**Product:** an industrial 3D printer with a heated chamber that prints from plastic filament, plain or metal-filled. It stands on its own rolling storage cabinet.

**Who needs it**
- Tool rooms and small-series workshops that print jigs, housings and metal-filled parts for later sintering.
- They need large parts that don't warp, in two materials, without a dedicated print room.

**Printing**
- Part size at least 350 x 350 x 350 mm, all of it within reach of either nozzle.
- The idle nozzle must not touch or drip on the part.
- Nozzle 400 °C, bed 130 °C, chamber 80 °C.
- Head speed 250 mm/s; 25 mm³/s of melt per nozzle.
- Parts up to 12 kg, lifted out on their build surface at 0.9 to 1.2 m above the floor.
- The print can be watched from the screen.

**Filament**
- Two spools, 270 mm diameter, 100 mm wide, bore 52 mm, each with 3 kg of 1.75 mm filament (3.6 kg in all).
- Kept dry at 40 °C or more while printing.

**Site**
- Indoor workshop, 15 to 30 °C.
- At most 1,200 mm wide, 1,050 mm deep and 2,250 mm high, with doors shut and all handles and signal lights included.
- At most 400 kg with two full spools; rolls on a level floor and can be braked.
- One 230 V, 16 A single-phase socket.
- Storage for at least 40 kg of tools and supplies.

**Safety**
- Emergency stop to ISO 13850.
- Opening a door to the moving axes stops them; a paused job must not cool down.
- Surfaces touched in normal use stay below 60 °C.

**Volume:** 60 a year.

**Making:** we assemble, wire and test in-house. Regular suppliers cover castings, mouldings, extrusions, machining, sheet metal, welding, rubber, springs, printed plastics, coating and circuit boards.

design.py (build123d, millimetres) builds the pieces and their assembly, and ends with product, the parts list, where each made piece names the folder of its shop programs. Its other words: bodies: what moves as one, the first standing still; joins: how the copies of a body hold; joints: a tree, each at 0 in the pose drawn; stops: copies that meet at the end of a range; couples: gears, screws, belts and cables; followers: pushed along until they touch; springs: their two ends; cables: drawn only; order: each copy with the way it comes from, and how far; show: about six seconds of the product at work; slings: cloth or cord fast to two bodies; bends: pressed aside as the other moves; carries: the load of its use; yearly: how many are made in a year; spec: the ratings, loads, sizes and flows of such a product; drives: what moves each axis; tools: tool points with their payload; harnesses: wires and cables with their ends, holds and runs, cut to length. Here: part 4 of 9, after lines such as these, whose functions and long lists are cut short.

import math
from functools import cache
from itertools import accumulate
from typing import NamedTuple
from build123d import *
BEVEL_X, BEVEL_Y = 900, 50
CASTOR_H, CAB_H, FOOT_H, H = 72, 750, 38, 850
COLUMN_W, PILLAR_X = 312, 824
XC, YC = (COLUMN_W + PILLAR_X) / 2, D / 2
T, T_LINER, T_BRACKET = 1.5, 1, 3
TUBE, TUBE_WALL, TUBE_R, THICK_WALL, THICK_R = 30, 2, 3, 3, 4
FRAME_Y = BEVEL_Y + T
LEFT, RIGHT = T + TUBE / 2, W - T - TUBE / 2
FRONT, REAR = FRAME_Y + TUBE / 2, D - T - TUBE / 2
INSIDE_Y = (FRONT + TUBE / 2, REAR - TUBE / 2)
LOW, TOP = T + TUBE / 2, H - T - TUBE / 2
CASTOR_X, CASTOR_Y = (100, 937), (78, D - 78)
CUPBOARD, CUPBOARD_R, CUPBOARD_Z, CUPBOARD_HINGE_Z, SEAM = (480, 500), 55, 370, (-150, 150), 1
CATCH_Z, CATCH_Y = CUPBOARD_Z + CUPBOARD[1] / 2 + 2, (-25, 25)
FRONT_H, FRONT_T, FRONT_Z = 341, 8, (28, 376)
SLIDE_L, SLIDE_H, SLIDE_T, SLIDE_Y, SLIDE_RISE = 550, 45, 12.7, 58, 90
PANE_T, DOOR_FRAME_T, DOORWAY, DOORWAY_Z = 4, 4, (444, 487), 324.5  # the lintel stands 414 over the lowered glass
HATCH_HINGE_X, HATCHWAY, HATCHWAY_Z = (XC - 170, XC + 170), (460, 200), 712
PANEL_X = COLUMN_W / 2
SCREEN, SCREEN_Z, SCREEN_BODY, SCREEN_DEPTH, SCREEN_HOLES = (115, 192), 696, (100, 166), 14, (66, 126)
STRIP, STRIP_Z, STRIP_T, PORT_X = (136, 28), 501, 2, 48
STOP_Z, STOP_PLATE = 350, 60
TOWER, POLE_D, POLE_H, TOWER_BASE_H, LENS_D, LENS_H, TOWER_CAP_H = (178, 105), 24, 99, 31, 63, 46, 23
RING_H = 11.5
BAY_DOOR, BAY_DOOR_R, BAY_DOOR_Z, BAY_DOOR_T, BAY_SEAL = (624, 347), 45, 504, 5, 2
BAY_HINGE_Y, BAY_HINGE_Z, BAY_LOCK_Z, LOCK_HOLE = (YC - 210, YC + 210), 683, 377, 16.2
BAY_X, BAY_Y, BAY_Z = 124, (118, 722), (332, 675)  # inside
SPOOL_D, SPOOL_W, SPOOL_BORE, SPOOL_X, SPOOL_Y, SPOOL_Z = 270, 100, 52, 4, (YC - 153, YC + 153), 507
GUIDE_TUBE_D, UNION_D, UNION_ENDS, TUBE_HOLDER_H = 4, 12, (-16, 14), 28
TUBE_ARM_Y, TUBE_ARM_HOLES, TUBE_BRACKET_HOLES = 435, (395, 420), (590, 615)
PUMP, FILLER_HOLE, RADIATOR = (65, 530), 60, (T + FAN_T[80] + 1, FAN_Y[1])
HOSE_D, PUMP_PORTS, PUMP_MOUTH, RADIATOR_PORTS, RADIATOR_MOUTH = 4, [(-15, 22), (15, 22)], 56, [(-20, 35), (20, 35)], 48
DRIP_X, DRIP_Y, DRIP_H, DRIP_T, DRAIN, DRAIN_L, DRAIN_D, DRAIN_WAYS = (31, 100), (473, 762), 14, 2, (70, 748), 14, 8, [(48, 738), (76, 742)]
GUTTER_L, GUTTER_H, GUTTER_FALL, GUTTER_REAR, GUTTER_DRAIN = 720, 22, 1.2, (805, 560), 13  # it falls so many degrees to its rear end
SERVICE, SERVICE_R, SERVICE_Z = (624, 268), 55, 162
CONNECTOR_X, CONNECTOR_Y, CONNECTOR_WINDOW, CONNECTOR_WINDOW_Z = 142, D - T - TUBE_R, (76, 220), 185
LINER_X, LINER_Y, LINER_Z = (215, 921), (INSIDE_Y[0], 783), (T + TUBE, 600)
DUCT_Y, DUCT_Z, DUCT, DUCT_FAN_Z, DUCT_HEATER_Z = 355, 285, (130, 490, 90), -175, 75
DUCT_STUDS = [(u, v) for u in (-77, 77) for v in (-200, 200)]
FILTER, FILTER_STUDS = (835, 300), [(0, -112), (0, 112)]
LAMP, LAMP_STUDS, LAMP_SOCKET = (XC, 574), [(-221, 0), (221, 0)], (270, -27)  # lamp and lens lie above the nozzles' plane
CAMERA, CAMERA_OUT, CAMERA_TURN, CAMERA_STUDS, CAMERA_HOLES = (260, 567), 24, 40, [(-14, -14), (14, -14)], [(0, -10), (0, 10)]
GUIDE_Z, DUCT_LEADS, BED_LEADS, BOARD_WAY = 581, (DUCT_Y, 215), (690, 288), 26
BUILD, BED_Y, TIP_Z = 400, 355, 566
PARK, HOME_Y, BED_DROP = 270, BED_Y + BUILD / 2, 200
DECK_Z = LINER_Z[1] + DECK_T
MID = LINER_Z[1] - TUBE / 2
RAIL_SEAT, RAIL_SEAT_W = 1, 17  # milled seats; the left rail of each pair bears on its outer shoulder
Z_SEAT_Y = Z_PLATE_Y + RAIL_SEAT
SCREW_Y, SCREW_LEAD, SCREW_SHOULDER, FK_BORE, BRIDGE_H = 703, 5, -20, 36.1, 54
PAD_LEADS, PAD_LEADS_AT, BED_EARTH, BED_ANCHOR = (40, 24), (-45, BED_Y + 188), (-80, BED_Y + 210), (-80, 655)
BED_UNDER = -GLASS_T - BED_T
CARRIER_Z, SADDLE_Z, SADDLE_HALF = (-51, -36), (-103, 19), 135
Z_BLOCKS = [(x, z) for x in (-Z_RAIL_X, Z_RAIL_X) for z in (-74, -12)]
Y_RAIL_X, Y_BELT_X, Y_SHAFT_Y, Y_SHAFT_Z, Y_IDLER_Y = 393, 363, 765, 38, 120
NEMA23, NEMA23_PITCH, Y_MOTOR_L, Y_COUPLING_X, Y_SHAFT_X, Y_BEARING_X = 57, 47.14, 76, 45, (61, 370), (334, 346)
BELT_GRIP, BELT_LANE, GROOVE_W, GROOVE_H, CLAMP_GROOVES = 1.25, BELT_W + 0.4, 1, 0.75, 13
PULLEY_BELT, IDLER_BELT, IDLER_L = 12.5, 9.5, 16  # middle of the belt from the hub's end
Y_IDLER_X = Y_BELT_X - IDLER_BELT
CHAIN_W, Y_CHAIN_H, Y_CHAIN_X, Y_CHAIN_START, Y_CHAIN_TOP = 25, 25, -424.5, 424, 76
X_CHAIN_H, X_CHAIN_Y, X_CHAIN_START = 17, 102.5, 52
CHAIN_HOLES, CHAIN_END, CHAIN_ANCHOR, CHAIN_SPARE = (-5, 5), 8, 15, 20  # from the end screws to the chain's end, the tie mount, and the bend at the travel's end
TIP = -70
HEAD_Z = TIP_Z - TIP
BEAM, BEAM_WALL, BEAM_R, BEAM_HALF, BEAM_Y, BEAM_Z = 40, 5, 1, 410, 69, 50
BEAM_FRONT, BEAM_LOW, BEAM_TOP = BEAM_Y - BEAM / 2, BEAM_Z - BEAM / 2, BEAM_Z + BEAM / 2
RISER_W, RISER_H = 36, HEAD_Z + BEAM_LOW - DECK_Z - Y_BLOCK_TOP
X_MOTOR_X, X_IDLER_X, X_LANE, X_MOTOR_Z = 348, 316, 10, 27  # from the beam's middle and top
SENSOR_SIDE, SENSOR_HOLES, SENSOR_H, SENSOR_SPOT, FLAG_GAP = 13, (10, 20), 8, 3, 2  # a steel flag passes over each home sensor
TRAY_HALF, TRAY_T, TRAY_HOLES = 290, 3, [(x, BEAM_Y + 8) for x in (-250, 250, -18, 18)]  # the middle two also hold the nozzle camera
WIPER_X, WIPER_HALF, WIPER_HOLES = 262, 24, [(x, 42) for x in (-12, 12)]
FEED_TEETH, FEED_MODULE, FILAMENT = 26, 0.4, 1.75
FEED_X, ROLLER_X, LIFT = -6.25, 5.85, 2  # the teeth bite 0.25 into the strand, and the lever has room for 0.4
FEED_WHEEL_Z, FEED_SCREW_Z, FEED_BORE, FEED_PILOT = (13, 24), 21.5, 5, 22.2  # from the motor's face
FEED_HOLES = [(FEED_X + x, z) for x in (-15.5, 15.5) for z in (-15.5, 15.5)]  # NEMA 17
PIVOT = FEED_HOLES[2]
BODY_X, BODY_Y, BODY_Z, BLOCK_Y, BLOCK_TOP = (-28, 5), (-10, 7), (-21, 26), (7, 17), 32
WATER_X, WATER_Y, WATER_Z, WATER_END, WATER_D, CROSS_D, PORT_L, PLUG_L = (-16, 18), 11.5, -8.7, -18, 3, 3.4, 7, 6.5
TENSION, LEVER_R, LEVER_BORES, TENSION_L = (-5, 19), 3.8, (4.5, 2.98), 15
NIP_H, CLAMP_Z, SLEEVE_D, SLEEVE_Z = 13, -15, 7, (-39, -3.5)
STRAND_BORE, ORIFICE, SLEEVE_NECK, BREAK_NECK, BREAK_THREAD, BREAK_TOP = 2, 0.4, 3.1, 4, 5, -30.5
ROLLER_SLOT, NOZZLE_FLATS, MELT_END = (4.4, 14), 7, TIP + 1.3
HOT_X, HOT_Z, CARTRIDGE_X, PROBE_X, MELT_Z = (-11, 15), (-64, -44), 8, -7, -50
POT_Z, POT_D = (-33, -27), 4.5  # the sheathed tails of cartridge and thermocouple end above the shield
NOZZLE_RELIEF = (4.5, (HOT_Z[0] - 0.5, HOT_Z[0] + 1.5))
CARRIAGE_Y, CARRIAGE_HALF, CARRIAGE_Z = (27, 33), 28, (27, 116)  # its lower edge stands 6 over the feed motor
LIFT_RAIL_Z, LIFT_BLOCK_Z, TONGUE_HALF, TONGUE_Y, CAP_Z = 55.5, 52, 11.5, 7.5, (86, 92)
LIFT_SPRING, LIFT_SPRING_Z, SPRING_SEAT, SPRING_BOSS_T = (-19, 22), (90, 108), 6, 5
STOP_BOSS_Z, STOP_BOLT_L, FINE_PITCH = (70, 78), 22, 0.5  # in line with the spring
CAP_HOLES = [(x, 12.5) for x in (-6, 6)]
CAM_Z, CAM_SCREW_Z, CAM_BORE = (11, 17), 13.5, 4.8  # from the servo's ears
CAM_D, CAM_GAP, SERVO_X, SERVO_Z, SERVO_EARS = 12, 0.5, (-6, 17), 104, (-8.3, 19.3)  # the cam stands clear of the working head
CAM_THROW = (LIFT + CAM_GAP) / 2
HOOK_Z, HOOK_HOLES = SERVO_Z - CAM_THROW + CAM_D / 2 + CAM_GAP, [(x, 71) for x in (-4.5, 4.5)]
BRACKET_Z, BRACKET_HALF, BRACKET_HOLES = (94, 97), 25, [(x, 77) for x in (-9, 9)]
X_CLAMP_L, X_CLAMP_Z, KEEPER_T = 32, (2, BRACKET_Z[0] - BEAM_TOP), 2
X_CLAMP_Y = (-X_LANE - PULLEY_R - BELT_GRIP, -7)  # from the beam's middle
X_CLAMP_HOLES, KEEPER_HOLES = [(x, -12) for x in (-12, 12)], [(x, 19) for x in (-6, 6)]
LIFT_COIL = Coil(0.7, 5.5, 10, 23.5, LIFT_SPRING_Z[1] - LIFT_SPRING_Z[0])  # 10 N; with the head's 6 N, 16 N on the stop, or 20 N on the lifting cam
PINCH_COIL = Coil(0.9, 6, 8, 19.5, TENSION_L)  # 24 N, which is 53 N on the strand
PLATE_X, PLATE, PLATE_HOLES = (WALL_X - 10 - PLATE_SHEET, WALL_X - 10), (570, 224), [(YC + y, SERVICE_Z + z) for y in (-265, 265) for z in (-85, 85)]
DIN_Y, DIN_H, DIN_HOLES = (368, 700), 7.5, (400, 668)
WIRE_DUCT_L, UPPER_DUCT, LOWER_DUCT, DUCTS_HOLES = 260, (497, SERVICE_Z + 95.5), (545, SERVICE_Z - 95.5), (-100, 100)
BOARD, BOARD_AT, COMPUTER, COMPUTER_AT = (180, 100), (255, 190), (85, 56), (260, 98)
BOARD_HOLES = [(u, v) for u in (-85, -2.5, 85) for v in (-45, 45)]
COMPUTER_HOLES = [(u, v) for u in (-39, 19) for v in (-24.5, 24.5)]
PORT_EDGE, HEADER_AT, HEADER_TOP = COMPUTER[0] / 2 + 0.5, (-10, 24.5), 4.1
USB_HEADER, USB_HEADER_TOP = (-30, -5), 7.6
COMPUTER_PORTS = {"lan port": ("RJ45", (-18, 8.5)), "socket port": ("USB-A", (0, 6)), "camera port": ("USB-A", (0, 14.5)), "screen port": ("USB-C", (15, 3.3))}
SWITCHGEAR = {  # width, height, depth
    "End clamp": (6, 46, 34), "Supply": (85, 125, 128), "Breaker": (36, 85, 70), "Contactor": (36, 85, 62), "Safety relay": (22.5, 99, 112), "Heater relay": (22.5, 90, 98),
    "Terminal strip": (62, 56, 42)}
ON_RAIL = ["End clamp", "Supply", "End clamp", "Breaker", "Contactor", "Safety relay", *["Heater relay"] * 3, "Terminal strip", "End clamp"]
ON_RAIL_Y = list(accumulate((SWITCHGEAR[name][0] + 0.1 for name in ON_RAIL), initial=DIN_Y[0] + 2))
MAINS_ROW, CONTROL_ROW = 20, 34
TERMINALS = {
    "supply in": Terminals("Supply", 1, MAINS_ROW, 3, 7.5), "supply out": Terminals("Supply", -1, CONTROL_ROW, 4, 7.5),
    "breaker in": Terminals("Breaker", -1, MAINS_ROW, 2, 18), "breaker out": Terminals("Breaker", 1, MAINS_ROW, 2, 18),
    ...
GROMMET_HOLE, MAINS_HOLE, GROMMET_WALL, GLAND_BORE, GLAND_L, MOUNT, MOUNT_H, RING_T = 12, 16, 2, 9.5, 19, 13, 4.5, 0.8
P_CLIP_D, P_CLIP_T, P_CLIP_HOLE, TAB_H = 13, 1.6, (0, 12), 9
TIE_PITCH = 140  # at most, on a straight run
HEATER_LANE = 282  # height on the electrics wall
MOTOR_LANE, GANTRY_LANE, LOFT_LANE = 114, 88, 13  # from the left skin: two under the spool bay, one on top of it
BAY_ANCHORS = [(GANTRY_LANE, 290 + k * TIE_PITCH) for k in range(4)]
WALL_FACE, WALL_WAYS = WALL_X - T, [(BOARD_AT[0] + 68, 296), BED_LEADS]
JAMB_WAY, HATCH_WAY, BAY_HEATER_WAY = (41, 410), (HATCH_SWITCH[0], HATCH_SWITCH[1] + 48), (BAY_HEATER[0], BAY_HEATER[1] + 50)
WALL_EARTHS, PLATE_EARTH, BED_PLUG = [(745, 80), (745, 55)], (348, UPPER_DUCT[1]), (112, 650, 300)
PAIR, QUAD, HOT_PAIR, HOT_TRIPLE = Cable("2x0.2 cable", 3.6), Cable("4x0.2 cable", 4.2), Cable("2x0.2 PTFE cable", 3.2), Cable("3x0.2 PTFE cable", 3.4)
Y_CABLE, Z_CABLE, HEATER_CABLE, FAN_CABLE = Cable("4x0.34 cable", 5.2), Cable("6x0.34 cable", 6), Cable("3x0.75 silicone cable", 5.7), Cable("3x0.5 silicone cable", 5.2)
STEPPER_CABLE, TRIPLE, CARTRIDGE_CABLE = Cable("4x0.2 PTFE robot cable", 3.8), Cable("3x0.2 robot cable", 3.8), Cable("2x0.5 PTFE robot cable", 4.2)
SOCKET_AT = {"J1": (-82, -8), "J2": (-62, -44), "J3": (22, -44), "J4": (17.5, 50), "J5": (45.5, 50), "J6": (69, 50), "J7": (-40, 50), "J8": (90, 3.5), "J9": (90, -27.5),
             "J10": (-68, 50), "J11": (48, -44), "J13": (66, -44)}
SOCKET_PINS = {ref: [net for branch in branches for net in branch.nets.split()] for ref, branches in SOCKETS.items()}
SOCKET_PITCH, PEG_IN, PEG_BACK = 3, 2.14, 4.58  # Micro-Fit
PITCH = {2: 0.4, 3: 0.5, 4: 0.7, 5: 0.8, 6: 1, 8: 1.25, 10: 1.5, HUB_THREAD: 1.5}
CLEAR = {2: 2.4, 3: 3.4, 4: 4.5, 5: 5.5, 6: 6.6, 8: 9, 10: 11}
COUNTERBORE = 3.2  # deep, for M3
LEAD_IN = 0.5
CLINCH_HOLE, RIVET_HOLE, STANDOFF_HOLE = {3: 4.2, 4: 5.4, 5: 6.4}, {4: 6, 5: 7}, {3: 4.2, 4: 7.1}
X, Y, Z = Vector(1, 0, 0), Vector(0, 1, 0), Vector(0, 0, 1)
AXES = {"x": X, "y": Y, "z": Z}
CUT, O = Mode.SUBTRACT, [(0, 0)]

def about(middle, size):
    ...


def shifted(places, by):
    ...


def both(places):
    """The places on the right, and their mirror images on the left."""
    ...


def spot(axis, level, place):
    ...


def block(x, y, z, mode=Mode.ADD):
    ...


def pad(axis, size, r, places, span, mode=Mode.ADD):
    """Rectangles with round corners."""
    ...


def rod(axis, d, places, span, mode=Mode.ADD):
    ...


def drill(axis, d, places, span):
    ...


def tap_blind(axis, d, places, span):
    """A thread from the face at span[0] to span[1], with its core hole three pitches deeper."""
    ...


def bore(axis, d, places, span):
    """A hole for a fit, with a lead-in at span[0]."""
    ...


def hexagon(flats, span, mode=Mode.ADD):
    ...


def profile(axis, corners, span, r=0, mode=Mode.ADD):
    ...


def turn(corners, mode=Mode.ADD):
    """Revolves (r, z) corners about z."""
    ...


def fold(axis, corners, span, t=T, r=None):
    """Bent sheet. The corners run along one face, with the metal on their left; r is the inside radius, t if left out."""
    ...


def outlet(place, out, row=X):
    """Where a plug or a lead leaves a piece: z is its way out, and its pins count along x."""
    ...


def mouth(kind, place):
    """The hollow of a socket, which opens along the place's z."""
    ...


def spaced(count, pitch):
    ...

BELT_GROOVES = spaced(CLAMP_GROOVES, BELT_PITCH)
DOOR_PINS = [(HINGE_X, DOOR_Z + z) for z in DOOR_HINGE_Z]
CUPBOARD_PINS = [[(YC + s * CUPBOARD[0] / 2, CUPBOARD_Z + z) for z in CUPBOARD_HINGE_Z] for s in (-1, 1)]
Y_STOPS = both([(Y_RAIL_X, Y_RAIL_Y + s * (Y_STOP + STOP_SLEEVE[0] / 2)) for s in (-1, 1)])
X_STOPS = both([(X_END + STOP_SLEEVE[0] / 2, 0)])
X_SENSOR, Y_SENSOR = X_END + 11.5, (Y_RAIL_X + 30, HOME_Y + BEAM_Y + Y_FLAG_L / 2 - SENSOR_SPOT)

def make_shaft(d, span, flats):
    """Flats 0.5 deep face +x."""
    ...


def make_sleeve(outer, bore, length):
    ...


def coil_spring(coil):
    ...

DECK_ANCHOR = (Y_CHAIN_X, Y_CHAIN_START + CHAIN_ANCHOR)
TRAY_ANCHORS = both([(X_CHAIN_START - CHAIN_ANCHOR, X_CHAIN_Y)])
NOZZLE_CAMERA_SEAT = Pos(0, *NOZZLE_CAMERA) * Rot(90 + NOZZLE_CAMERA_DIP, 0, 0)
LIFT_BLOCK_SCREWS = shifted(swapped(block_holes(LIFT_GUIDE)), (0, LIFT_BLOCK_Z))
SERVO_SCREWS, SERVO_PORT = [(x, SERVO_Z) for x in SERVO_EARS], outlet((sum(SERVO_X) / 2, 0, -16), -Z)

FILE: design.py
def make_x_flag():
    """Also the nut plate of the carriage bracket's screws."""
    (low, top), tip, drop = about(BRACKET_HOLES[0][1], 12), X_SENSOR + SENSOR_SPOT - PARK, BEAM_Z + SENSOR_SIDE - 5
    with BuildPart() as flag:
        profile("y", [(-15, low), (tip - 12, low), (tip - 12, drop), (tip, drop), (tip, top), (-15, top)], about(0, T_BRACKET), 1)
        drill("y", 3, BRACKET_HOLES, about(0, T_BRACKET))
    return flag.part


@cache
def make_x_belt_clamp():
    face, top = X_CLAMP_Y[0], X_CLAMP_Z[1]
    lane = about(IDLER_BELT, BELT_LANE)
    with BuildPart() as clamp:
        block(about(0, X_CLAMP_L), X_CLAMP_Y, X_CLAMP_Z)
        block(about(0, X_CLAMP_L), (face, face + BELT_GRIP), lane, CUT)
        with BuildSketch(Plane.XZ.offset(-face)):
            with Locations(*((x, IDLER_BELT) for x in BELT_GROOVES)):
                SlotCenterToCenter(BELT_LANE, GROOVE_W, rotation=90)
        extrude(amount=-BELT_GRIP - GROOVE_H, mode=CUT)
        drill("y", 3, KEEPER_HOLES, X_CLAMP_Y)
        tap_blind("z", 3, X_CLAMP_HOLES, (top, top - 6))
    return clamp.part


@cache
def make_belt_keeper():
    span = (X_CLAMP_Y[0] - KEEPER_T, X_CLAMP_Y[0])
    with BuildPart() as keeper:
        pad("y", (X_CLAMP_L, X_CLAMP_Z[1] - X_CLAMP_Z[0] - 0.5), 2, [(0, sum(X_CLAMP_Z) / 2 - 0.25)], span)
        drill("y", CLEAR[3], KEEPER_HOLES, span)
    return keeper.part


@cache
def make_servo():
    """Its ears lie on z = 0, and its output stands at the origin."""
    middle = [(sum(SERVO_X) / 2, 0)]
    with BuildPart() as servo:
        pad("z", (SERVO_X[1] - SERVO_X[0], 12), 1.5, middle, (-16, 6.5))
        pad("z", (32.5, 12), 1.5, middle, (0, 2.5))
        rod("z", 11.6, O, (6.5, 10.5))
        drill("z", 4.9, O, (2, 10.5))
        drill("z", 2.2, [(x, 0) for x in SERVO_EARS], (0, 2.5))
        mouth("JST PH 3", SERVO_PORT)
    return servo.part


def make_servo_output():
    return make_shaft(CAM_BORE, (2.05, 16), ((CAM_Z[0], 16),))


@cache
def make_lift_cam():
    with BuildPart() as cam:
        rod("z", CAM_D, [(0, -CAM_THROW)], CAM_Z)
        drill("z", CAM_BORE, O, CAM_Z)
        drill("x", 3, [(0, CAM_SCREW_Z)], (0, CAM_D))
    return cam.part


def make_lift_spring():
    return coil_spring(LIFT_COIL)


@cache
def make_lift_cap():
    with BuildPart() as cap:
        block((LIFT_SPRING[0] - 5, TONGUE_HALF), (BLOCK_Y[1] + 0.5, CARRIAGE_Y[0] - 0.5), CAP_Z)
        block(about(0, 2 * TONGUE_HALF), (TONGUE_Y, BLOCK_Y[1] + 0.5), CAP_Z)
        fillet(cap.edges().filter_by(Axis.Z).sort_by_distance((-TONGUE_HALF, BLOCK_Y[1], CAP_Z[0]))[0], 2.5)
        drill("z", SPRING_SEAT, [LIFT_SPRING], (LIFT_SPRING_Z[0], CAP_Z[1]))
        drill("z", CLEAR[3], CAP_HOLES, CAP_Z)
        drill("z", 6, CAP_HOLES, (CAP_Z[1] - COUNTERBORE, CAP_Z[1]))
    return cap.part


def make_lift_hook():
    with BuildPart() as hook:  # the cam lifts the idle head by it
        fold("x", [(TONGUE_Y, HOOK_HOLES[0][1] - 6), (TONGUE_Y, HOOK_Z), (CARRIAGE_Y[0] - CAM_Z[0], HOOK_Z)], about(0, 18))
        pad("y", (CLEAR[3], 5), 1.65, HOOK_HOLES, (TONGUE_Y - T, TONGUE_Y), CUT)  # slots to set its gap to the cam
    return hook.part


def make_stop_bolt():
    """The working head rests on its hardened face at z = 0; its contact opens when the glass lifts the nozzle."""
    with BuildPart() as bolt:
        turn([(0, -STOP_BOLT_L), (2.5, -STOP_BOLT_L), (2.5, -3), (2, -3), (2, 0), (0, 0)])
    return bolt.part


def make_stop_bolt_nut():
    with BuildPart() as nut:
        hexagon(7, (0, 2.5))
        drill("z", 5, O, (0, 2.5))
    return nut.part


# ---- Extruder and hot end
WATER_PORTS = [(x, WATER_Y) for x in WATER_X]


@cache
def make_cooling_block():
    with BuildPart() as cooler:
        block(about(0, 2 * CARRIAGE_HALF), BLOCK_Y, (BODY_Z[0], BLOCK_TOP))
        block(about(0, 2 * TONGUE_HALF), BLOCK_Y, (BLOCK_TOP, CAP_Z[0]))
        drill("y", 5, both([(TONGUE_HALF + 0.5, BLOCK_TOP + 2.5)]), BLOCK_Y)  # corner reliefs beside the fittings
        block(about(0, 2 * CARRIAGE_HALF), (BLOCK_Y[0], TONGUE_Y), (BLOCK_TOP, CAP_Z[0]), CUT)
        bore("y", FEED_PILOT, [(FEED_X, 0)], (BLOCK_Y[1], BLOCK_Y[1] - 2.2))  # NEMA 17 mount
        drill("y", 7, [(FEED_X, 0)], BLOCK_Y)
        drill("y", CLEAR[3], FEED_HOLES + LIFT_BLOCK_SCREWS, BLOCK_Y)
        drill("y", 6, FEED_HOLES[3:], (BLOCK_Y[0], BLOCK_Y[0] + COUNTERBORE))
        drill("z", WATER_D, WATER_PORTS, (WATER_Z, BLOCK_TOP))  # coolant runs down, across and up
        drill("x", CROSS_D, [(WATER_Y, WATER_Z)], (WATER_END, CARRIAGE_HALF))
        tap_blind("z", 5, WATER_PORTS, (BLOCK_TOP, BLOCK_TOP - PORT_L))
        tap_blind("x", 5, [(WATER_Y, WATER_Z)], (CARRIAGE_HALF, CARRIAGE_HALF - PLUG_L))
        drill("y", 3, HOOK_HOLES, BLOCK_Y)
        tap_blind("z", 3, CAP_HOLES, (CAP_Z[0], CAP_Z[0] - 7))
    return cooler.part


@cache
def make_extruder_body():
    with BuildPart() as body:
        block(BODY_X, BODY_Y, BODY_Z)
        rod("y", NIP_H, [(FEED_X, 0)], BODY_Y, CUT)
        block((FEED_X, BODY_X[1]), BODY_Y, about(0, NIP_H), CUT)
        drill("z", STRAND_BORE, O, (0, BODY_Z[1]))
        bore("z", SLEEVE_D, O, (BODY_Z[0], 0))
        tap_blind("z", 5, O, (BODY_Z[1], BODY_Z[1] - 5))
        drill("y", CLEAR[3], FEED_HOLES[:2], BODY_Y)
        drill("y", 3, [(0, CLAMP_Z)], (BODY_Y[0], 0))
        tap_blind("x", 3, [TENSION], (BODY_X[1], BODY_X[1] - 9))
    return body.part


@cache
def make_feed_wheel():
    pitch_r = FEED_MODULE * FEED_TEETH / 2
    base_r, radii = pitch_r * math.cos(math.radians(20)), (pitch_r - 1.25 * FEED_MODULE, pitch_r, pitch_r + FEED_MODULE)
    unrolled = [math.tan(a) - a for a in (math.acos(min(base_r / r, 1)) for r in radii)]
    halves = [math.pi / 2 / FEED_TEETH + unrolled[1] - u for u in unrolled]
    flank = [(r * math.cos(a), r * math.sin(a)) for r, a in zip(radii, halves)]  # three points of the involute
    other = [(x, -y) for x, y in flank]
    with BuildSketch() as tooth:
        with BuildLine():
            ThreePointArc(*other)
            ThreePointArc(other[2], (radii[2], 0), flank[2])
            ThreePointArc(*flank[::-1])
            Line(flank[0], other[0])
        make_face()
    with BuildPart() as wheel:
        with BuildSketch(Plane.XY.offset(FEED_WHEEL_Z[0])):
            Circle(radii[0])
            with PolarLocations(0, FEED_TEETH):
                add(tooth.sketch)
        extrude(amount=FEED_WHEEL_Z[1] - FEED_WHEEL_Z[0])
        drill("z", FEED_BORE, O, FEED_WHEEL_Z)
        drill("x", 3, [(0, FEED_SCREW_Z)], (0, 6))
    return wheel.part


@cache
def make_pinch_lever():
    y = (BODY_Y[0] + 0.2, BODY_Y[1] - 0.2)
    with BuildPart() as lever:
        block(about(PIVOT[0], 2 * LEVER_R), y, (PIVOT[1], 34))
        rod("y", 2 * LEVER_R, [PIVOT], y)
        rod("y", 7, [(ROLLER_X, 0)], y)
        fillet(lever.edges().filter_by(Axis.Y).filter_by_position(Axis.Z, -5, 5).filter_by(lambda e: abs(e.center().X - PIVOT[0] + LEVER_R) < 0.01), 2.5)
        pad("x", ROLLER_SLOT, 1.6, O, (0, 20), CUT)
        for d, place in zip(LEVER_BORES, (PIVOT, (ROLLER_X, 0))):
            drill("y", d, [place], y)
        drill("x", 4.2, [TENSION], (0, 20))
    return lever.part


def make_pinch_spring():
    return coil_spring(PINCH_COIL)


def make_lever_bush():
    return make_sleeve(4.44, 3.1, BODY_Y[1] - BODY_Y[0])


@cache
def make_cold_sleeve():
    (low, top), r, neck = SLEEVE_Z, (SLEEVE_D - 0.03) / 2, about(CLAMP_Z, 4)
    with BuildPart() as sleeve:  # leads the strand from the nip, and the heat break's heat into the body
        turn([(0, low), (4.5, low), (4.5, BODY_Z[0]), (r, BODY_Z[0]), (r, neck[0]), (SLEEVE_NECK, neck[0]), (SLEEVE_NECK, neck[1]), (r, neck[1]), (r, top - 4), (1.6, top), (0, top)])
        drill("z", STRAND_BORE, O, SLEEVE_Z)
        turn([(0, top), (1.3, top), (1, top - 0.3), (0, top - 0.3)], CUT)
        drill("z", 5, O, (low, low + BREAK_THREAD + 0.5))
        drill("z", 5 - PITCH[5], O, (low, BREAK_TOP))
    return sleeve.part


@cache
def make_heat_break():
    neck, pilot = (HOT_Z[1] + 1, SLEEVE_Z[0]), SLEEVE_Z[0] + BREAK_THREAD
    with BuildPart() as throat:  # M6 and M5; its ends butt on the nozzle and in the sleeve
        turn([(0, MELT_Z), (2.4, MELT_Z), (3, MELT_Z + 0.6), (3, neck[0]), (BREAK_NECK / 2, neck[0]), (BREAK_NECK / 2, neck[1]), (2.5, neck[1]), (2.5, pilot), (1.9, pilot),
              (1.9, BREAK_TOP), (0, BREAK_TOP)])
        drill("z", STRAND_BORE, O, (MELT_Z, BREAK_TOP))
    return throat.part


@cache
def make_heater_block():
    with BuildPart() as heater:
        block(HOT_X, about(0, 12), HOT_Z)
        drill("z", 6, O, HOT_Z)  # M6 x 1
        drill("z", 6, [(CARTRIDGE_X, 0)], HOT_Z)
        drill("x", 3, [(0, sum(HOT_Z) / 2)], (CARTRIDGE_X, HOT_X[1]))
        tap_blind("z", 3, [(PROBE_X, 0)], (HOT_Z[1], HOT_Z[1] - 6))
    return heater.part


@cache
def make_nozzle():
    head, r, neck, start = (TIP + 2.5, NOZZLE_RELIEF[1][0]), STRAND_BORE / 2, NOZZLE_RELIEF[0] / 2, NOZZLE_RELIEF[1][1]
    with BuildPart() as nozzle:  # M6 x 1
        turn([(0, TIP), (0.6, TIP), (2.8, head[0]), (neck, head[1]), (neck, start), (3, start), (3, MELT_Z - 0.6), (2.4, MELT_Z), (0, MELT_Z)])
        hexagon(NOZZLE_FLATS, head)
        turn([(0, TIP), (ORIFICE / 2, TIP), (ORIFICE / 2, TIP + 0.8), (r, MELT_END), (r, MELT_Z), (0, MELT_Z)], CUT)
    return nozzle.part


@cache
def make_cartridge():
    with BuildPart() as cartridge:
        rod("z", 5.95, O, HOT_Z)
        rod("z", 3, O, (HOT_Z[1], POT_Z[0]))
        rod("z", POT_D, O, POT_Z)
    return cartridge.part


@cache
def make_thermocouple():
    low, top = (z - HOT_Z[1] for z in POT_Z)
    with BuildPart() as probe:
        rod("z", 3, O, (-4, 0))
        hexagon(4, (0, 3))
        rod("z", 2, O, (3, low))
        rod("z", POT_D, O, (low, top))
    return probe.part

@cache
def make_push_fitting(tube_d, bore):
    r = tube_d / 2
    with BuildPart() as fitting:  # M5 male
        turn([(bore / 2, -4), (2.5, -4), (2.5, 0), (r + 1.9, 0), (r + 1.9, 14), (r + 1, 14), (r + 1, 16), (r + 1.9, 16), (r + 1.9, 17), (r, 17), (r, 3), (bore / 2, 3)])
    return fitting.part


# ---- Electrics. Their seat is z = 0, and y points up
DIN_SCREWS = [(y, SERVICE_Z) for y in DIN_HOLES]
WIRE_DUCT_SCREWS = [(y + u, z) for y, z in (LOWER_DUCT, UPPER_DUCT) for u in DUCTS_HOLES]
PLATE_NUTS = DIN_SCREWS + WIRE_DUCT_SCREWS + [PLATE_EARTH]
BOARD_POSTS = [post for holes, middle in ((BOARD_HOLES, BOARD_AT), (COMPUTER_HOLES, COMPUTER_AT)) for post in shifted([(-u, v) for u, v in holes], middle)]


def make_electrical_plate():
    with BuildPart() as plate:
        pad("x", PLATE, 38, [(YC, SERVICE_Z)], PLATE_X)
        drill("x", CLEAR[4], PLATE_HOLES, PLATE_X)
        drill("x", CLINCH_HOLE[4], PLATE_NUTS, PLATE_X)
        drill("x", STANDOFF_HOLE[3], BOARD_POSTS, PLATE_X)
    return plate.part


def make_din_rail():
    side = [(13.5, 0), (13.5, DIN_H - 1), (17.5, DIN_H - 1), (17.5, DIN_H), (12.5, DIN_H), (12.5, 1)]
    with BuildPart() as rail:  # DIN rail 35 x 7.5
        profile("x", side + [(-y, z) for y, z in side[::-1]], about(0, DIN_Y[1] - DIN_Y[0]))
        drill("z", CLEAR[4], [(sum(DIN_Y) / 2 - y, 0) for y in DIN_HOLES], (0, 1))
    return rail.part


@cache
def make_switchgear(name):
    width, height, depth = SWITCHGEAR[name]
    step = DIN_H + 0.75 * depth
    with BuildPart() as unit:
        block(about(0, width), about(0, height), (DIN_H, step))
        block(about(0, width), about(0, height / 2), (DIN_H, DIN_H + depth))
        for s in (-1, 1):  # hooks round the rail's lips
            profile("x", [(s * y, z) for y, z in [(22, DIN_H), (17.55, DIN_H), (17.55, DIN_H - 1.05), (16.9, DIN_H - 1.05), (17.8, 4), (22, 4)]], about(0, width))
        for _, side, row, count, pitch in (each for each in TERMINALS.values() if each.unit == name):
            drill("y", min(4.5, 0.7 * pitch), [(x, row) for x in spaced(count, pitch)], (side * height / 2, side * (height / 2 - 10)))
            drill("z", min(6, 0.7 * pitch), [(x, side * (height / 2 - (5 if row == MAINS_ROW else 12))) for x in spaced(count, pitch)], (step - 6, step))
    return unit.part


def make_wire_duct(middle, side):
    """A finger is broken out over each unit whose mains wires come in from this side."""
    pitch, slot = 12.5, 8
    fed = {row.unit for row in TERMINALS.values() if row.side == side and row.row == MAINS_ROW}
    units = [middle - y - SWITCHGEAR[name][0] / 2 for name, y in zip(ON_RAIL, ON_RAIL_Y) if name in fed]
    with BuildPart() as duct:
        block(about(0, WIRE_DUCT_L), about(0, 25), (0, 40))
        block(about(0, WIRE_DUCT_L), about(0, 22), (1.5, 40), CUT)
        pad("y", (slot, 30), 0, [(x, 25) for x in spaced(20, pitch)], about(0, 25), CUT)
        pad("y", (pitch, 30), 0, [(pitch * round(x / pitch), 25) for x in units if abs(x) < WIRE_DUCT_L / 2 - pitch], (0, -12.5 * side), CUT)
        drill("z", CLEAR[4], [(x, 0) for x in DUCTS_HOLES], (0, 1.5))
    return duct.part


@cache
def make_duct_lid():
    with BuildPart() as lid:
        block(about(0, WIRE_DUCT_L), about(0, 25), (40, 41.5))
    return lid.part


def make_controller():
    with BuildPart() as board:
        pad("z", BOARD, 3, O, (0, 1.6))
        drill("z", 3.2, BOARD_HOLES, (0, 1.6))
        for ref, (x, y) in SOCKET_AT.items():  # the pegs of the sockets that lie at an edge
            apart = SOCKET_PITCH * (len(SOCKET_PINS[ref]) // 2 - 1) - 2 * PEG_IN
            if y == BOARD[1] / 2:
                drill("z", 3, [(u, y - PEG_BACK) for u in about(x, apart)], (0, 1.6))
            elif x == BOARD[0] / 2:
                drill("z", 3, [(x - PEG_BACK, v) for v in about(y, apart)], (0, 1.6))
    return board.part


def make_computer():
    with BuildPart() as computer:
        pad("z", COMPUTER, 3, O, (0, 1.6))
        for y, (length, width, top) in {-18: (21, 16, 15), 0: (17, 14.5, 18), 15: (7.5, 9, 5)}.items():
            block((PORT_EDGE - length, PORT_EDGE), about(y, width), (1.6, top))
        for kind, place in COMPUTER_PORTS.values():
            mouth(kind, outlet((PORT_EDGE, *place), X, Y))
        pad("z", (50.8, 5), 0, [HEADER_AT], (1.6, HEADER_TOP))
        pad("z", (0.64, 0.64), 0, shifted([(x, y) for x in spaced(20, 2.54) for y in spaced(2, 2.54)], HEADER_AT), (HEADER_TOP, HEADER_TOP + 6))
        pad("z", (15, 15), 0, [(-12, 0)], (1.6, 9))
        pad("z", (11.4, 6), 0, [USB_HEADER], (1.6, USB_HEADER_TOP))
        mouth("JST PH 4", Pos(*USB_HEADER, USB_HEADER_TOP))
        drill("z", 3.2, COMPUTER_HOLES, (0, 1.6))
    return computer.part


def make_tie_mount():
    """The bundle lies along the bridge, and its tie passes under it."""
    base = MOUNT_H / 2
    with BuildPart() as mount:
        pad("z", (MOUNT, MOUNT), 1.5, O, (0, base))
        pad("z", (9, 4), 0, O, (base, MOUNT_H))
        block(about(0, 5), about(0, MOUNT), (base, MOUNT_H - 0.9), CUT)
    return mount.part


@cache
def make_tie_saddle():
    base = MOUNT_H / 2
    with BuildPart() as saddle:
        pad("z", (MOUNT, MOUNT), 1.5, O, (0, base))
        pad("z", (9, 2.5), 0, [(0, y) for y in about(0, 10)], (base, MOUNT_H))
        block(about(0, 5), about(0, MOUNT), (base, MOUNT_H - 0.9), CUT)
        with Locations((0, 0, base)):
            CounterSinkHole(CLEAR[3] / 2, HEADS["ISO10642"][3][0] / 2, counter_sink_angle=90)
    return saddle.part


@cache
def make_grommet(hole, sheet):
    bore, groove, rim, t = hole / 2 - GROMMET_WALL, hole / 2, hole / 2 + 1.5, sheet / 2
    half = [(groove, t), (rim, t), (rim - 0.7, t + 1.5), (bore + 0.7, t + 1.5), (bore, t)]
    with BuildPart() as grommet:
        turn(half + [(r, -z) for r, z in half[::-1]])
    return grommet.part


def make_filler_plug():
    with BuildPart() as plug:
        add(make_grommet(FILLER_HOLE, T))
        rod("z", FILLER_HOLE - GROMMET_WALL, O, (T / 2, T / 2 + 1.5))
    return plug.part


def make_drain_outlet():
    with BuildPart() as nipple:  # a leak shows on the cabinet's top
        add(make_grommet(MAINS_HOLE, T))
        rod("z", MAINS_HOLE - GROMMET_WALL, O, (T / 2, T / 2 + 1.5))
        rod("z", DRAIN_D - 1, O, (T / 2, DRAIN_L))
        drill("z", DRAIN_D - 3.5, O, (0, DRAIN_L))
    return nipple.part


@cache
def make_earth_tab():
    with BuildPart() as tab:  # tab 6.3 x 0.8
        rod("z", 8, O, (0, 1))
        pad("z", (6.3, 0.8), 0, O, (1, TAB_H))
    return tab.part


def make_gland():
    with BuildPart() as gland:  # M16 x 1.5
        turn([(0, -7), (8, -7), (8, 0), (9, 0), (9, GLAND_L - 3), (6, GLAND_L), (0, GLAND_L)])
        for span in ((0, 4), (7, GLAND_L - 4)):
            hexagon(20, span)
        drill("z", GLAND_BORE, O, (-7, GLAND_L))
        drill("z", 11, O, (-7, GLAND_L - 8))
    return gland.part


def make_p_clip():
    with BuildPart() as clip:
        rod("x", P_CLIP_D, [(0, P_CLIP_D / 2)], about(0, 12))
        block(about(0, 12), (0, P_CLIP_HOLE[1] + 6), (0, P_CLIP_T))
        drill("x", GLAND_BORE, [(0, P_CLIP_D / 2)], about(0, 12))
        drill("z", CLEAR[5], [P_CLIP_HOLE], (0, P_CLIP_T))
    return clip.part


# ---- Standard parts
HEADS = {"ISO4762": {2: (3.8, 2), 3: (5.5, 3), 4: (7, 4), 5: (8.5, 5), 6: (10, 6), 8: (13, 8)}, "ISO7380": {3: (5.7, 1.65), 4: (7.6, 2.2), 5: (9.5, 2.75), 6: (10.5, 3.3)},
         "ISO10642": {3: (6.72, 1.86), 5: (11.2, 3.1)}}
WASHERS = {"DIN7349 M5": (5.3, 15, 2), "DIN7349 M6": (6.4, 17, 3), "DIN6798 M4": (4.3, 8, 0.5)}
NUTS = {"ISO4032 M3": (5.5, 2.4), "ISO4032 M4": (7, 3.2), "ISO7040 M5": (8, 4.7), "ISO4032 M8": (13, 6.8), "ISO4032 M10": (16, 8.4), "ISO4035 M12x1": (18, 6)}
CLINCHED = {3: (6.3, 1.5), 4: (7.9, 2), 5: (8.7, 2)}
KNURLED = {3: (12, 3.9, 6.9), 5: (20, 6.5, 11.5)}
BEARINGS = {623: (3, 5.2, 10, 4), 608: (8, 12.5, 22, 7), 6000: (10, 15.1, 26, 8), 6001: (12, 17.1, 28, 8)}  # bore, between the rings, outside, width


def sizes_of(standard):
    kind, size = standard.split()
    d, length = (*map(int, size.lstrip("M").split("x")), 0)[:2]
    return kind, d, length


@cache
def make_standard(standard):
    kind, d, length = sizes_of(standard)
    with BuildPart() as part:
        if kind == "ISO4762":
            across, high = HEADS[kind][d]
            turn([(0, -length), (d / 2, -length), (d / 2, 0), (across / 2, 0), (across / 2, high), (0, high)])
            hexagon(0.8 * d, (0.45 * high, high), CUT)
        elif kind == "ISO7380":
            across, high = HEADS[kind][d]
            turn([(0, -length), (d / 2, -length), (d / 2, 0), (across / 2, 0), (across / 2, 0.15 * high), (0.43 * across, 0.5 * high), (0.4 * d + 0.2, high), (0, high)])
            hexagon(0.62 * d, (0.4 * high, high), CUT)
        elif kind == "ISO10642":
            across, high = HEADS[kind][d]
            turn([(0, -length), (d / 2, -length), (d / 2, -high), (across / 2, 0), (0, 0)])
            hexagon(0.6 * d, (-0.7 * high, 0), CUT)
        elif kind == "ISO4026":
            rod("z", d, O, (-length, 0))
            hexagon(d / 2, (-0.39 * length, 0), CUT)
        elif kind in ("ROD", "FOOT"):
            rod("z", d, O, (-length, 0))
        elif kind in ("STUD", "MAGNET", "ISO2338"):
            rod("z", d, O, (0, length))
        elif standard in WASHERS:
            inside, outside, thick = WASHERS[standard]
            rod("z", outside, O, (0, thick))
            drill("z", inside, O, (0, thick))
        else:
            if standard in NUTS:
                flats, high = NUTS[standard]
                hexagon(flats, (0, high))
                if kind == "ISO7040":
                    turn([(0, high), (flats / 2 - 0.25, high), (flats / 2 - 0.8, high + 1.5), (0, high + 1.5)])
            elif kind == "DIN466":
                across, neck, high = KNURLED[d]
                turn([(0, 0), (across / 4, 0), (across / 4, neck), (across / 2, neck), (across / 2, high), (0, high)])
            elif kind == "CLINCH":
                (across, high), shank = CLINCHED[d], CLINCH_HOLE[d] / 2
                turn([(0, -0.9), (shank, -0.9), (shank, 0), (across / 2, 0), (across / 2, high), (0, high)])
            else:
                rod("z", STANDOFF_HOLE[d], O, (0, length))
            drill("z", d, O, (-1, 20))
    return part.part


@cache
def make_rivet_nut(d, wall):
    """As set: its small head lies flush at z = 0, and its bulge behind the tube's wall."""
    r, free, fold_end, length = RIVET_HOLE[d] / 2, d / 2 + 0.3, *rivet_thread(d, wall)
    with BuildPart() as nut:
        turn([(free, 0), (r + LEAD_IN, 0), (r, -LEAD_IN), (r, -wall), (r + 0.8, -wall), (r + 0.8, -wall - 0.8), (r, fold_end), (r, length), (d / 2, length), (d / 2, fold_end),
              (free, fold_end)])
    return nut.part


def rivet_thread(d, wall):
    return -wall - 1.5, -wall - 3 - d


def make_inner_ring(number):
    bore, between, outside, width = BEARINGS[number]
    return make_sleeve(between, bore, width)


def make_outer_ring(number):
    bore, between, outside, width = BEARINGS[number]
    return make_sleeve(outside, between + 0.1, width)


# ---- Where everything stands
def seat(frames, axis, level, places, sign=1, across=None):
    """Places on a face of each frame, with z along sign * axis; on an upright face y points up, unless across names the way of x."""
    way = AXES[axis] * sign
    across = across or (X if axis == "z" else Z.cross(way))
    return [f * Location(Plane(spot(axis, level, p), x_dir=across, z_dir=way)) for f in listed(frames) for p in places]


def listed(frames):
    return frames if isinstance(frames, list) else [frames]


def at(frames, *places):
    return [f * p for f in listed(frames) for p in places or [Pos()]]


def up(frames, *levels):
    return at(frames, *(Pos(0, 0, z) for z in levels))


def hinged(frame, points, fixed_way, into):
    return [frame * Location(Plane(p, x_dir=fixed_way, z_dir=fixed_way.cross(into))) for p in points]


HALF_TURNS = (Rot(0, 0, 0), Rot(0, 0, 180))
CABINET = Pos(0, 0, CASTOR_H)
PRINTER = Pos(0, 0, CASTOR_H + CAB_H + FOOT_H)
CHAMBER = PRINTER * Pos(XC, 0, 0)
DECK = CHAMBER * Pos(0, 0, DECK_Z)
TABLE = CHAMBER * Pos(0, 0, TIP_Z - BED_DROP)
GANTRY = CHAMBER * Pos(0, HOME_Y, HEAD_Z)
HEAD = [GANTRY * Pos(x, 0, 0) for x in (-PARK, PARK)]
CASTORS = [CABINET * Pos(x, y, 0) for y in CASTOR_Y for x in CASTOR_X]
DRAWERS = [CABINET * Pos(XC, 0, z) for z in FRONT_Z]
SLIDES = [CABINET * Pos(x, SLIDE_Y, z + SLIDE_RISE) * Rot(0, a, 0) for z in FRONT_Z for x, a in ((COLUMN_W, 0), (PILLAR_X, 180))]
CUPBOARD_DOORS = at(CABINET * Pos(0, YC, CUPBOARD_Z), Rot(180, 0, 0), Rot(0, 0, 0))
CATCH = CABINET * Pos(T, YC, CATCH_Z)
LATCHES = seat(CATCH, "z", 0, [(0, y) for y in CATCH_Y], -1)
CUPBOARD_HINGES = [h for pins, s in zip(CUPBOARD_PINS, (-1, 1)) for h in hinged(CABINET, [spot("x", 0, p) for p in pins], Y * s, X)]
DOOR_HINGES = hinged(PRINTER, [spot("y", 0, p) for p in DOOR_PINS], X, Y)
BAY_HINGES = hinged(PRINTER, [(0, y, BAY_HINGE_Z) for y in BAY_HINGE_Y], Z, X)
HATCH_HINGES = hinged(PRINTER, [(x, BEVEL_Y, H) for x in HATCH_HINGE_X], Y, -Z)
DOOR_BACK, BAY_FACE = PANE_T + DOOR_FRAME_T, -BAY_SEAL - BAY_DOOR_T
BAY_LOCK = seat(PRINTER, "x", BAY_FACE, [(YC, BAY_LOCK_Z)], -1, -Z)
DISPLAY, PORTS, STOP = (seat(PRINTER, "y", 0, [(PANEL_X, z)], -1) for z in (SCREEN_Z, STRIP_Z, STOP_Z))
POLE = PRINTER * Pos(*TOWER, H)
LENS_Z = [POLE_H + TOWER_BASE_H + k * (LENS_H + RING_H) for k in range(3)]
SPOOLS = seat(PRINTER, "x", SPOOL_X, [(y, SPOOL_Z) for y in SPOOL_Y])
BAY_ROOF = BAY_Z[1] + T
DRIP_FLOOR = BAY_ROOF + DRIP_T
GUTTER_AT = PRINTER * Pos(0, *GUTTER_REAR) * Rot(-GUTTER_FALL, 0, 0)
TUBE_HOLDER_SEATS = {"Side rail-3": seat(PRINTER, "x", T + TUBE, [(y, TOP) for y in TUBE_ARM_HOLES]), "Long rail-5": seat(PRINTER, "y", INSIDE_Y[1], [(x, TOP) for x in TUBE_BRACKET_HOLES], -1)}
DUCTS = [*seat(PRINTER, "x", LINER_X[0] + T_LINER, [(DUCT_Y, DUCT_Z)]), *seat(PRINTER, "x", LINER_X[1] - T_LINER, [(DUCT_Y, DUCT_Z)], -1)]
FILTER_AT = seat(PRINTER, "y", LINER_Y[1] - T_LINER, [FILTER], -1)
LAMP_AT, CAMERA_AT = (seat(PRINTER, "y", LINER_Y[0] + T_LINER, [p]) for p in (LAMP, CAMERA))
CAMERA_SEAT = PRINTER * Pos(CAMERA[0], LINER_Y[0] + T_LINER + CAMERA_OUT, CAMERA[1])
WALL_FITTINGS = [(DUCTS, DUCT_STUDS, T_LINER), (FILTER_AT, FILTER_STUDS, 2), (LAMP_AT, LAMP_STUDS, 2), (CAMERA_AT, CAMERA_STUDS, T)]
Z_AXIS = DECK * Pos(0, SCREW_Y, 0)
Z_SLIDERS, BALL_NUT = seat(TABLE, "y", Z_SEAT_Y, Z_BLOCKS, -1, Z), TABLE * Pos(0, SCREW_Y, CARRIER_Z[0])
Z_MOTOR = seat(Z_AXIS, "z", BRIDGE_H, O, -1)
Z_COUPLING = up(Z_AXIS, SCREW_SHOULDER + 37)
Y_SIDES = at(DECK * Pos(0, Y_SHAFT_Y, 0), *HALF_TURNS)  # right, left
Y_FRONTS = at(DECK * Pos(0, Y_IDLER_Y, 0), *HALF_TURNS)
Y_SHAFTS = seat(Y_SIDES, "x", 0, [(0, Y_SHAFT_Z)], 1, Z)
Y_MOTOR = up(Y_SHAFTS[0], Y_MOTOR_L / 2)
Y_PULLEYS, Y_COUPLINGS = up(Y_SHAFTS, Y_BELT_X - PULLEY_BELT), up(Y_SHAFTS, Y_COUPLING_X)
Y_IDLERS = seat(Y_FRONTS, "x", Y_IDLER_X, [(0, Y_SHAFT_Z)])
RISERS = [GANTRY * Pos(0, BEAM_Y, BEAM_LOW - RISER_H) * turned * Pos(-Y_RAIL_X, 0, 0) for turned in HALF_TURNS]  # left, right
BEAM_AT = GANTRY * Pos(0, BEAM_Y, BEAM_Z)
END_STOPS = seat(DECK, "z", -RAIL_SEAT, Y_STOPS) + seat(BEAM_AT, "y", -BEAM / 2, X_STOPS, -1)
BEAM_ENDS = at(GANTRY * Pos(0, BEAM_Y, BEAM_TOP), *HALF_TURNS)
NOZZLE_CAMERA_AT = GANTRY * NOZZLE_CAMERA_SEAT
X_MOTORS = seat(BEAM_ENDS, "z", X_MOTOR_Z, [(-X_MOTOR_X, -X_LANE)], -1, -X)
X_PULLEYS = up(X_MOTORS, X_MOTOR_Z - IDLER_BELT - PULLEY_BELT)
X_IDLERS = at(BEAM_ENDS, Pos(X_IDLER_X, -X_LANE, 0))
X_CLAMPS = [head * Pos(0, BEAM_Y, BEAM_TOP) * turned for head, turned in zip(HEAD, HALF_TURNS)]
LIPS = [GANTRY * turned * Pos(WIPER_HALF - WIPER_X, 0, 0) for turned in HALF_TURNS]
FEED_MOTORS = seat(HEAD, "y", BLOCK_Y[1], [(FEED_X, 0)], -1)
SERVOS = seat(HEAD, "y", CARRIAGE_Y[0], [(0, SERVO_Z)], -1)
ROLLERS = seat(HEAD, "y", -2, [(ROLLER_X, 0)])
LEVER_BACK = PIVOT[0] + LEVER_R
X_BEND, Y_BEND = PARK + CHAIN_SPARE, Y_CHAIN_START - CHAIN_SPARE
X_CHAIN = (X_BEND - X_CHAIN_START, CHAIN_SPARE - CHAIN_ANCHOR, X_CHAIN_H, BRACKET_Z[1] - BEAM_LOW)
Y_CHAIN = (CHAIN_SPARE, HOME_Y + BEAM_Y - Y_BEND, Y_CHAIN_H, Y_CHAIN_TOP)
X_CHAIN_AT = [GANTRY * Pos(0, X_CHAIN_Y, BEAM_LOW) * turned * Pos(-X_BEND, 0, 0) for turned in HALF_TURNS]
Y_CHAIN_AT = DECK * Pos(Y_CHAIN_X, Y_BEND, 0) * Rot(0, 0, 90)
WIRE_DUCTS = seat(PRINTER, "x", PLATE_X[0], [LOWER_DUCT, UPPER_DUCT], -1)
BOARD_X = PLATE_X[1] - 8
GLANDS = seat(PRINTER, "x", LINER_X[0] + T_LINER, [BED_LEADS]) + seat(PRINTER, "z", BAY_Z[0] - T, [BAY_HEATER_WAY], -1)
EARTH_STUDS = seat(PRINTER, "x", WALL_FACE, WALL_EARTHS, -1)
EARTH_SCREWS = seat(PRINTER, "x", PLATE_X[0], [PLATE_EARTH], -1) + seat(TABLE, "z", BED_UNDER, [BED_EARTH], -1)
EARTH_WASHERS = up(EARTH_STUDS + EARTH_SCREWS, RING_T)  # toothed, each over one wire's ring


class Ties(NamedTuple):
    """A row of tie mounts on one piece. The bundle runs along each seat's x."""
    on: str
    bundle: float
    seats: list


def stations(first, last):
    """Even steps from one place to another."""
    count = math.ceil(math.dist(first, last) / TIE_PITCH)
    return [tuple(a + (b - a) * k / count for a, b in zip(first, last)) for k in range(count + 1)]


def on_wall(bundle, along, *places):
    return Ties("Electrics wall-1", bundle, seat(PRINTER, "x", WALL_FACE, places, -1, along))


def on_top(copy, bundle, level, along, *places):
    return Ties(copy, bundle, seat(PRINTER, "z", level, places, 1, along))


def under_bay(bundle, *places):
    return Ties("Spool bay-1", bundle, seat(PRINTER, "z", BAY_Z[0] - T, places, -1, Y))


ANCHORS = {  # screwed
    **{f"gantry lane {k + 1}": under_bay(16, place) for k, place in enumerate(BAY_ANCHORS)},
    "y chain foot": Ties("Deck-1", 17, seat(DECK, "z", 0, [DECK_ANCHOR], 1, -Y)),
    "y chain head": Ties("Y chain bracket-1", 17, seat(DECK, "z", Y_CHAIN_TOP, [(Y_CHAIN_X, HOME_Y + BEAM_Y + CHAIN_ANCHOR)], 1, -Y)),
    **{f"x chain foot {k + 1}": Ties("Chain tray-1", 11, seat(GANTRY, "z", BEAM_LOW, [TRAY_ANCHORS[k]], 1, X * s)) for k, s in enumerate((-1, 1))},
    **{f"x chain head {k + 1}": Ties(f"Carriage bracket-{k + 1}", 11, seat(HEAD[k], "z", BRACKET_Z[1], [(0, X_CHAIN_Y)], 1, X * s)) for k, s in enumerate((-1, 1))}}
TIES = ANCHORS | {  # self-adhesive
    "gantry riser": Ties("Connector plate-1", 16, seat(PRINTER, "y", CONNECTOR_Y - T, [(GANTRY_LANE, 400), (GANTRY_LANE, 480)], -1, Z)),
    "gantry corner": Ties("Long rail-4", 16, seat(PRINTER, "y", INSIDE_Y[1], [(GANTRY_LANE, MID)], -1, Z)),
    "gantry deck": on_top("Deck-1", 17, DECK_Z, Y, (XC + Y_CHAIN_X, 560), (XC + Y_CHAIN_X, 700)),
    "hose roof": on_top("Spool bay-1", HOSE_D, BAY_ROOF, Y, (112, 680)),
    "drain skin": Ties("Left skin-1", DRAIN_D, seat(PRINTER, "x", T, stations((770, 560), (770, 140)), 1, Z)),
    "gutter skin": Ties("Left skin-1", DRAIN_D, seat(PRINTER, "x", T, stations((790, 420), (790, 140)), 1, Z)),
    "tube side": Ties("Side rail-3", GUIDE_TUBE_D, seat(PRINTER, "x", T + TUBE, [(600, TOP), (700, TOP)], 1, Y)),
    "tube rear": Ties("Long rail-5", GUIDE_TUBE_D, seat(PRINTER, "y", INSIDE_Y[1], stations((140, TOP), (420, TOP)), -1, X)),
    "tray left": Ties("Chain tray-1", 15, seat(GANTRY, "z", BEAM_LOW - TRAY_T, [(-270, X_CHAIN_Y), (-130, X_CHAIN_Y)], -1)),
    "tray right": Ties("Chain tray-1", 8, seat(GANTRY, "z", BEAM_LOW - TRAY_T, stations((90, X_CHAIN_Y), (270, X_CHAIN_Y)), -1)),
    "beam": Ties("Beam-1", STEPPER_CABLE.d, seat(BEAM_AT, "y", BEAM / 2, [(Y_RAIL_X, -3)], 1, Z)),
    **{f"carriage {k + 1}": Ties(f"Carriage bracket-{k + 1}", 11, [HEAD[k] * Pos(s * 14, BEAM_Y, BRACKET_Z[1]) * Rot(0, 0, 90 - s * 45)]) for k, s in enumerate((1, -1))},
    **{f"head {k + 1}": Ties(f"Cooling block-{k + 1}", STEPPER_CABLE.d, seat(HEAD[k], "y", BLOCK_Y[1], [(CARRIAGE_HALF - MOUNT / 2, -4)], 1, Z)) for k in range(2)},
    "motor lane": under_bay(12, *stations((MOTOR_LANE, 390), (MOTOR_LANE, 705))),
    "motor riser": Ties("Connector plate-1", 12, seat(PRINTER, "y", CONNECTOR_Y - T, [(MOTOR_LANE, 400), (MOTOR_LANE, 480)], -1, Z)),
    "motor corner": Ties("Long rail-4", 12, seat(PRINTER, "y", INSIDE_Y[1], [(MOTOR_LANE, MID)], -1, Z)),
    "motor rail": on_top("Long rail-4", 12, LINER_Z[1], X, *stations((190, REAR), (430, REAR))),
    "motor back": Ties("Y motor-1", Z_CABLE.d, seat(DECK, "y", Y_SHAFT_Y + NEMA23 / 2, [(0, Y_SHAFT_Z + 10)], 1, Z)),
    "home rail": on_top("Long rail-4", 7, LINER_Z[1], X, (580, REAR)),
    "sensor rail": on_top("Long rail-4", TRIPLE.d, LINER_Z[1], X, *stations((720, REAR), (920, REAR))),
    "sensor deck": on_top("Deck-1", TRIPLE.d, DECK_Z, Y, (XC + Y_SENSOR[0], 755)),
    "heater wall": on_wall(12.5, Y, *((y, HEATER_LANE) for y in (405, 480, 580))),
    "heater corner": on_wall(10.5, Y, (740, 260)),
    "heater drop": on_wall(10.5, Z, (790, 210), (790, 110)),
    "heater rear": on_top("Long rail-2", 10.5, LINER_Z[0], X, *stations((220, REAR), (750, REAR)), (945, REAR)),
    "heater side": on_top("Side rail-2", 10.5, LINER_Z[0], Y, *stations((RIGHT, 730), (RIGHT, 480))),
    "inlet riser": on_wall(6.5, Z, (WALL_EARTHS[0][0], 190)),
    "fan feed": Ties("Electrical plate-1", 5.5, seat(PRINTER, "x", PLATE_X[0], [(696, z) for z in about(SERVICE_Z, -110)], -1, Z)),
    "loft wall": on_wall(11.5, Z, (122, 262)),
    "loft riser": Ties("Bay end-1", 11.5, seat(PRINTER, "y", BAY_Y[0] - T, stations((60, 360), (60, 600)), -1, Z)),
    "loft roof": on_top("Spool bay-1", 9.5, BAY_ROOF, Y, (LOFT_LANE, 220), (LOFT_LANE, 330)),
    "pump roof": on_top("Spool bay-1", 7, BAY_ROOF, Y, (LOFT_LANE, 480)),
    "fan roof": on_top("Spool bay-1", PAIR.d, BAY_ROOF, Y, (LOFT_LANE, 610)),
    "front wall": on_wall(10, Z, (97, 250), (97, 360)),
    "hatch rail": Ties("Long rail-3", PAIR.d, seat(PRINTER, "y", FRAME_Y, [(200, MID)], -1, Z) + seat(PRINTER, "z", LINER_Z[1], [(280, FRONT)])),
    "usb post": Ties("Post-1", 8.5, seat(PRINTER, "x", T + TUBE, stations((FRONT, 140), (FRONT, 470)), 1, Z)),
    "usb rail": Ties("Long rail-3", 8.5, seat(PRINTER, "y", FRAME_Y, [(85, MID)], -1, X)),
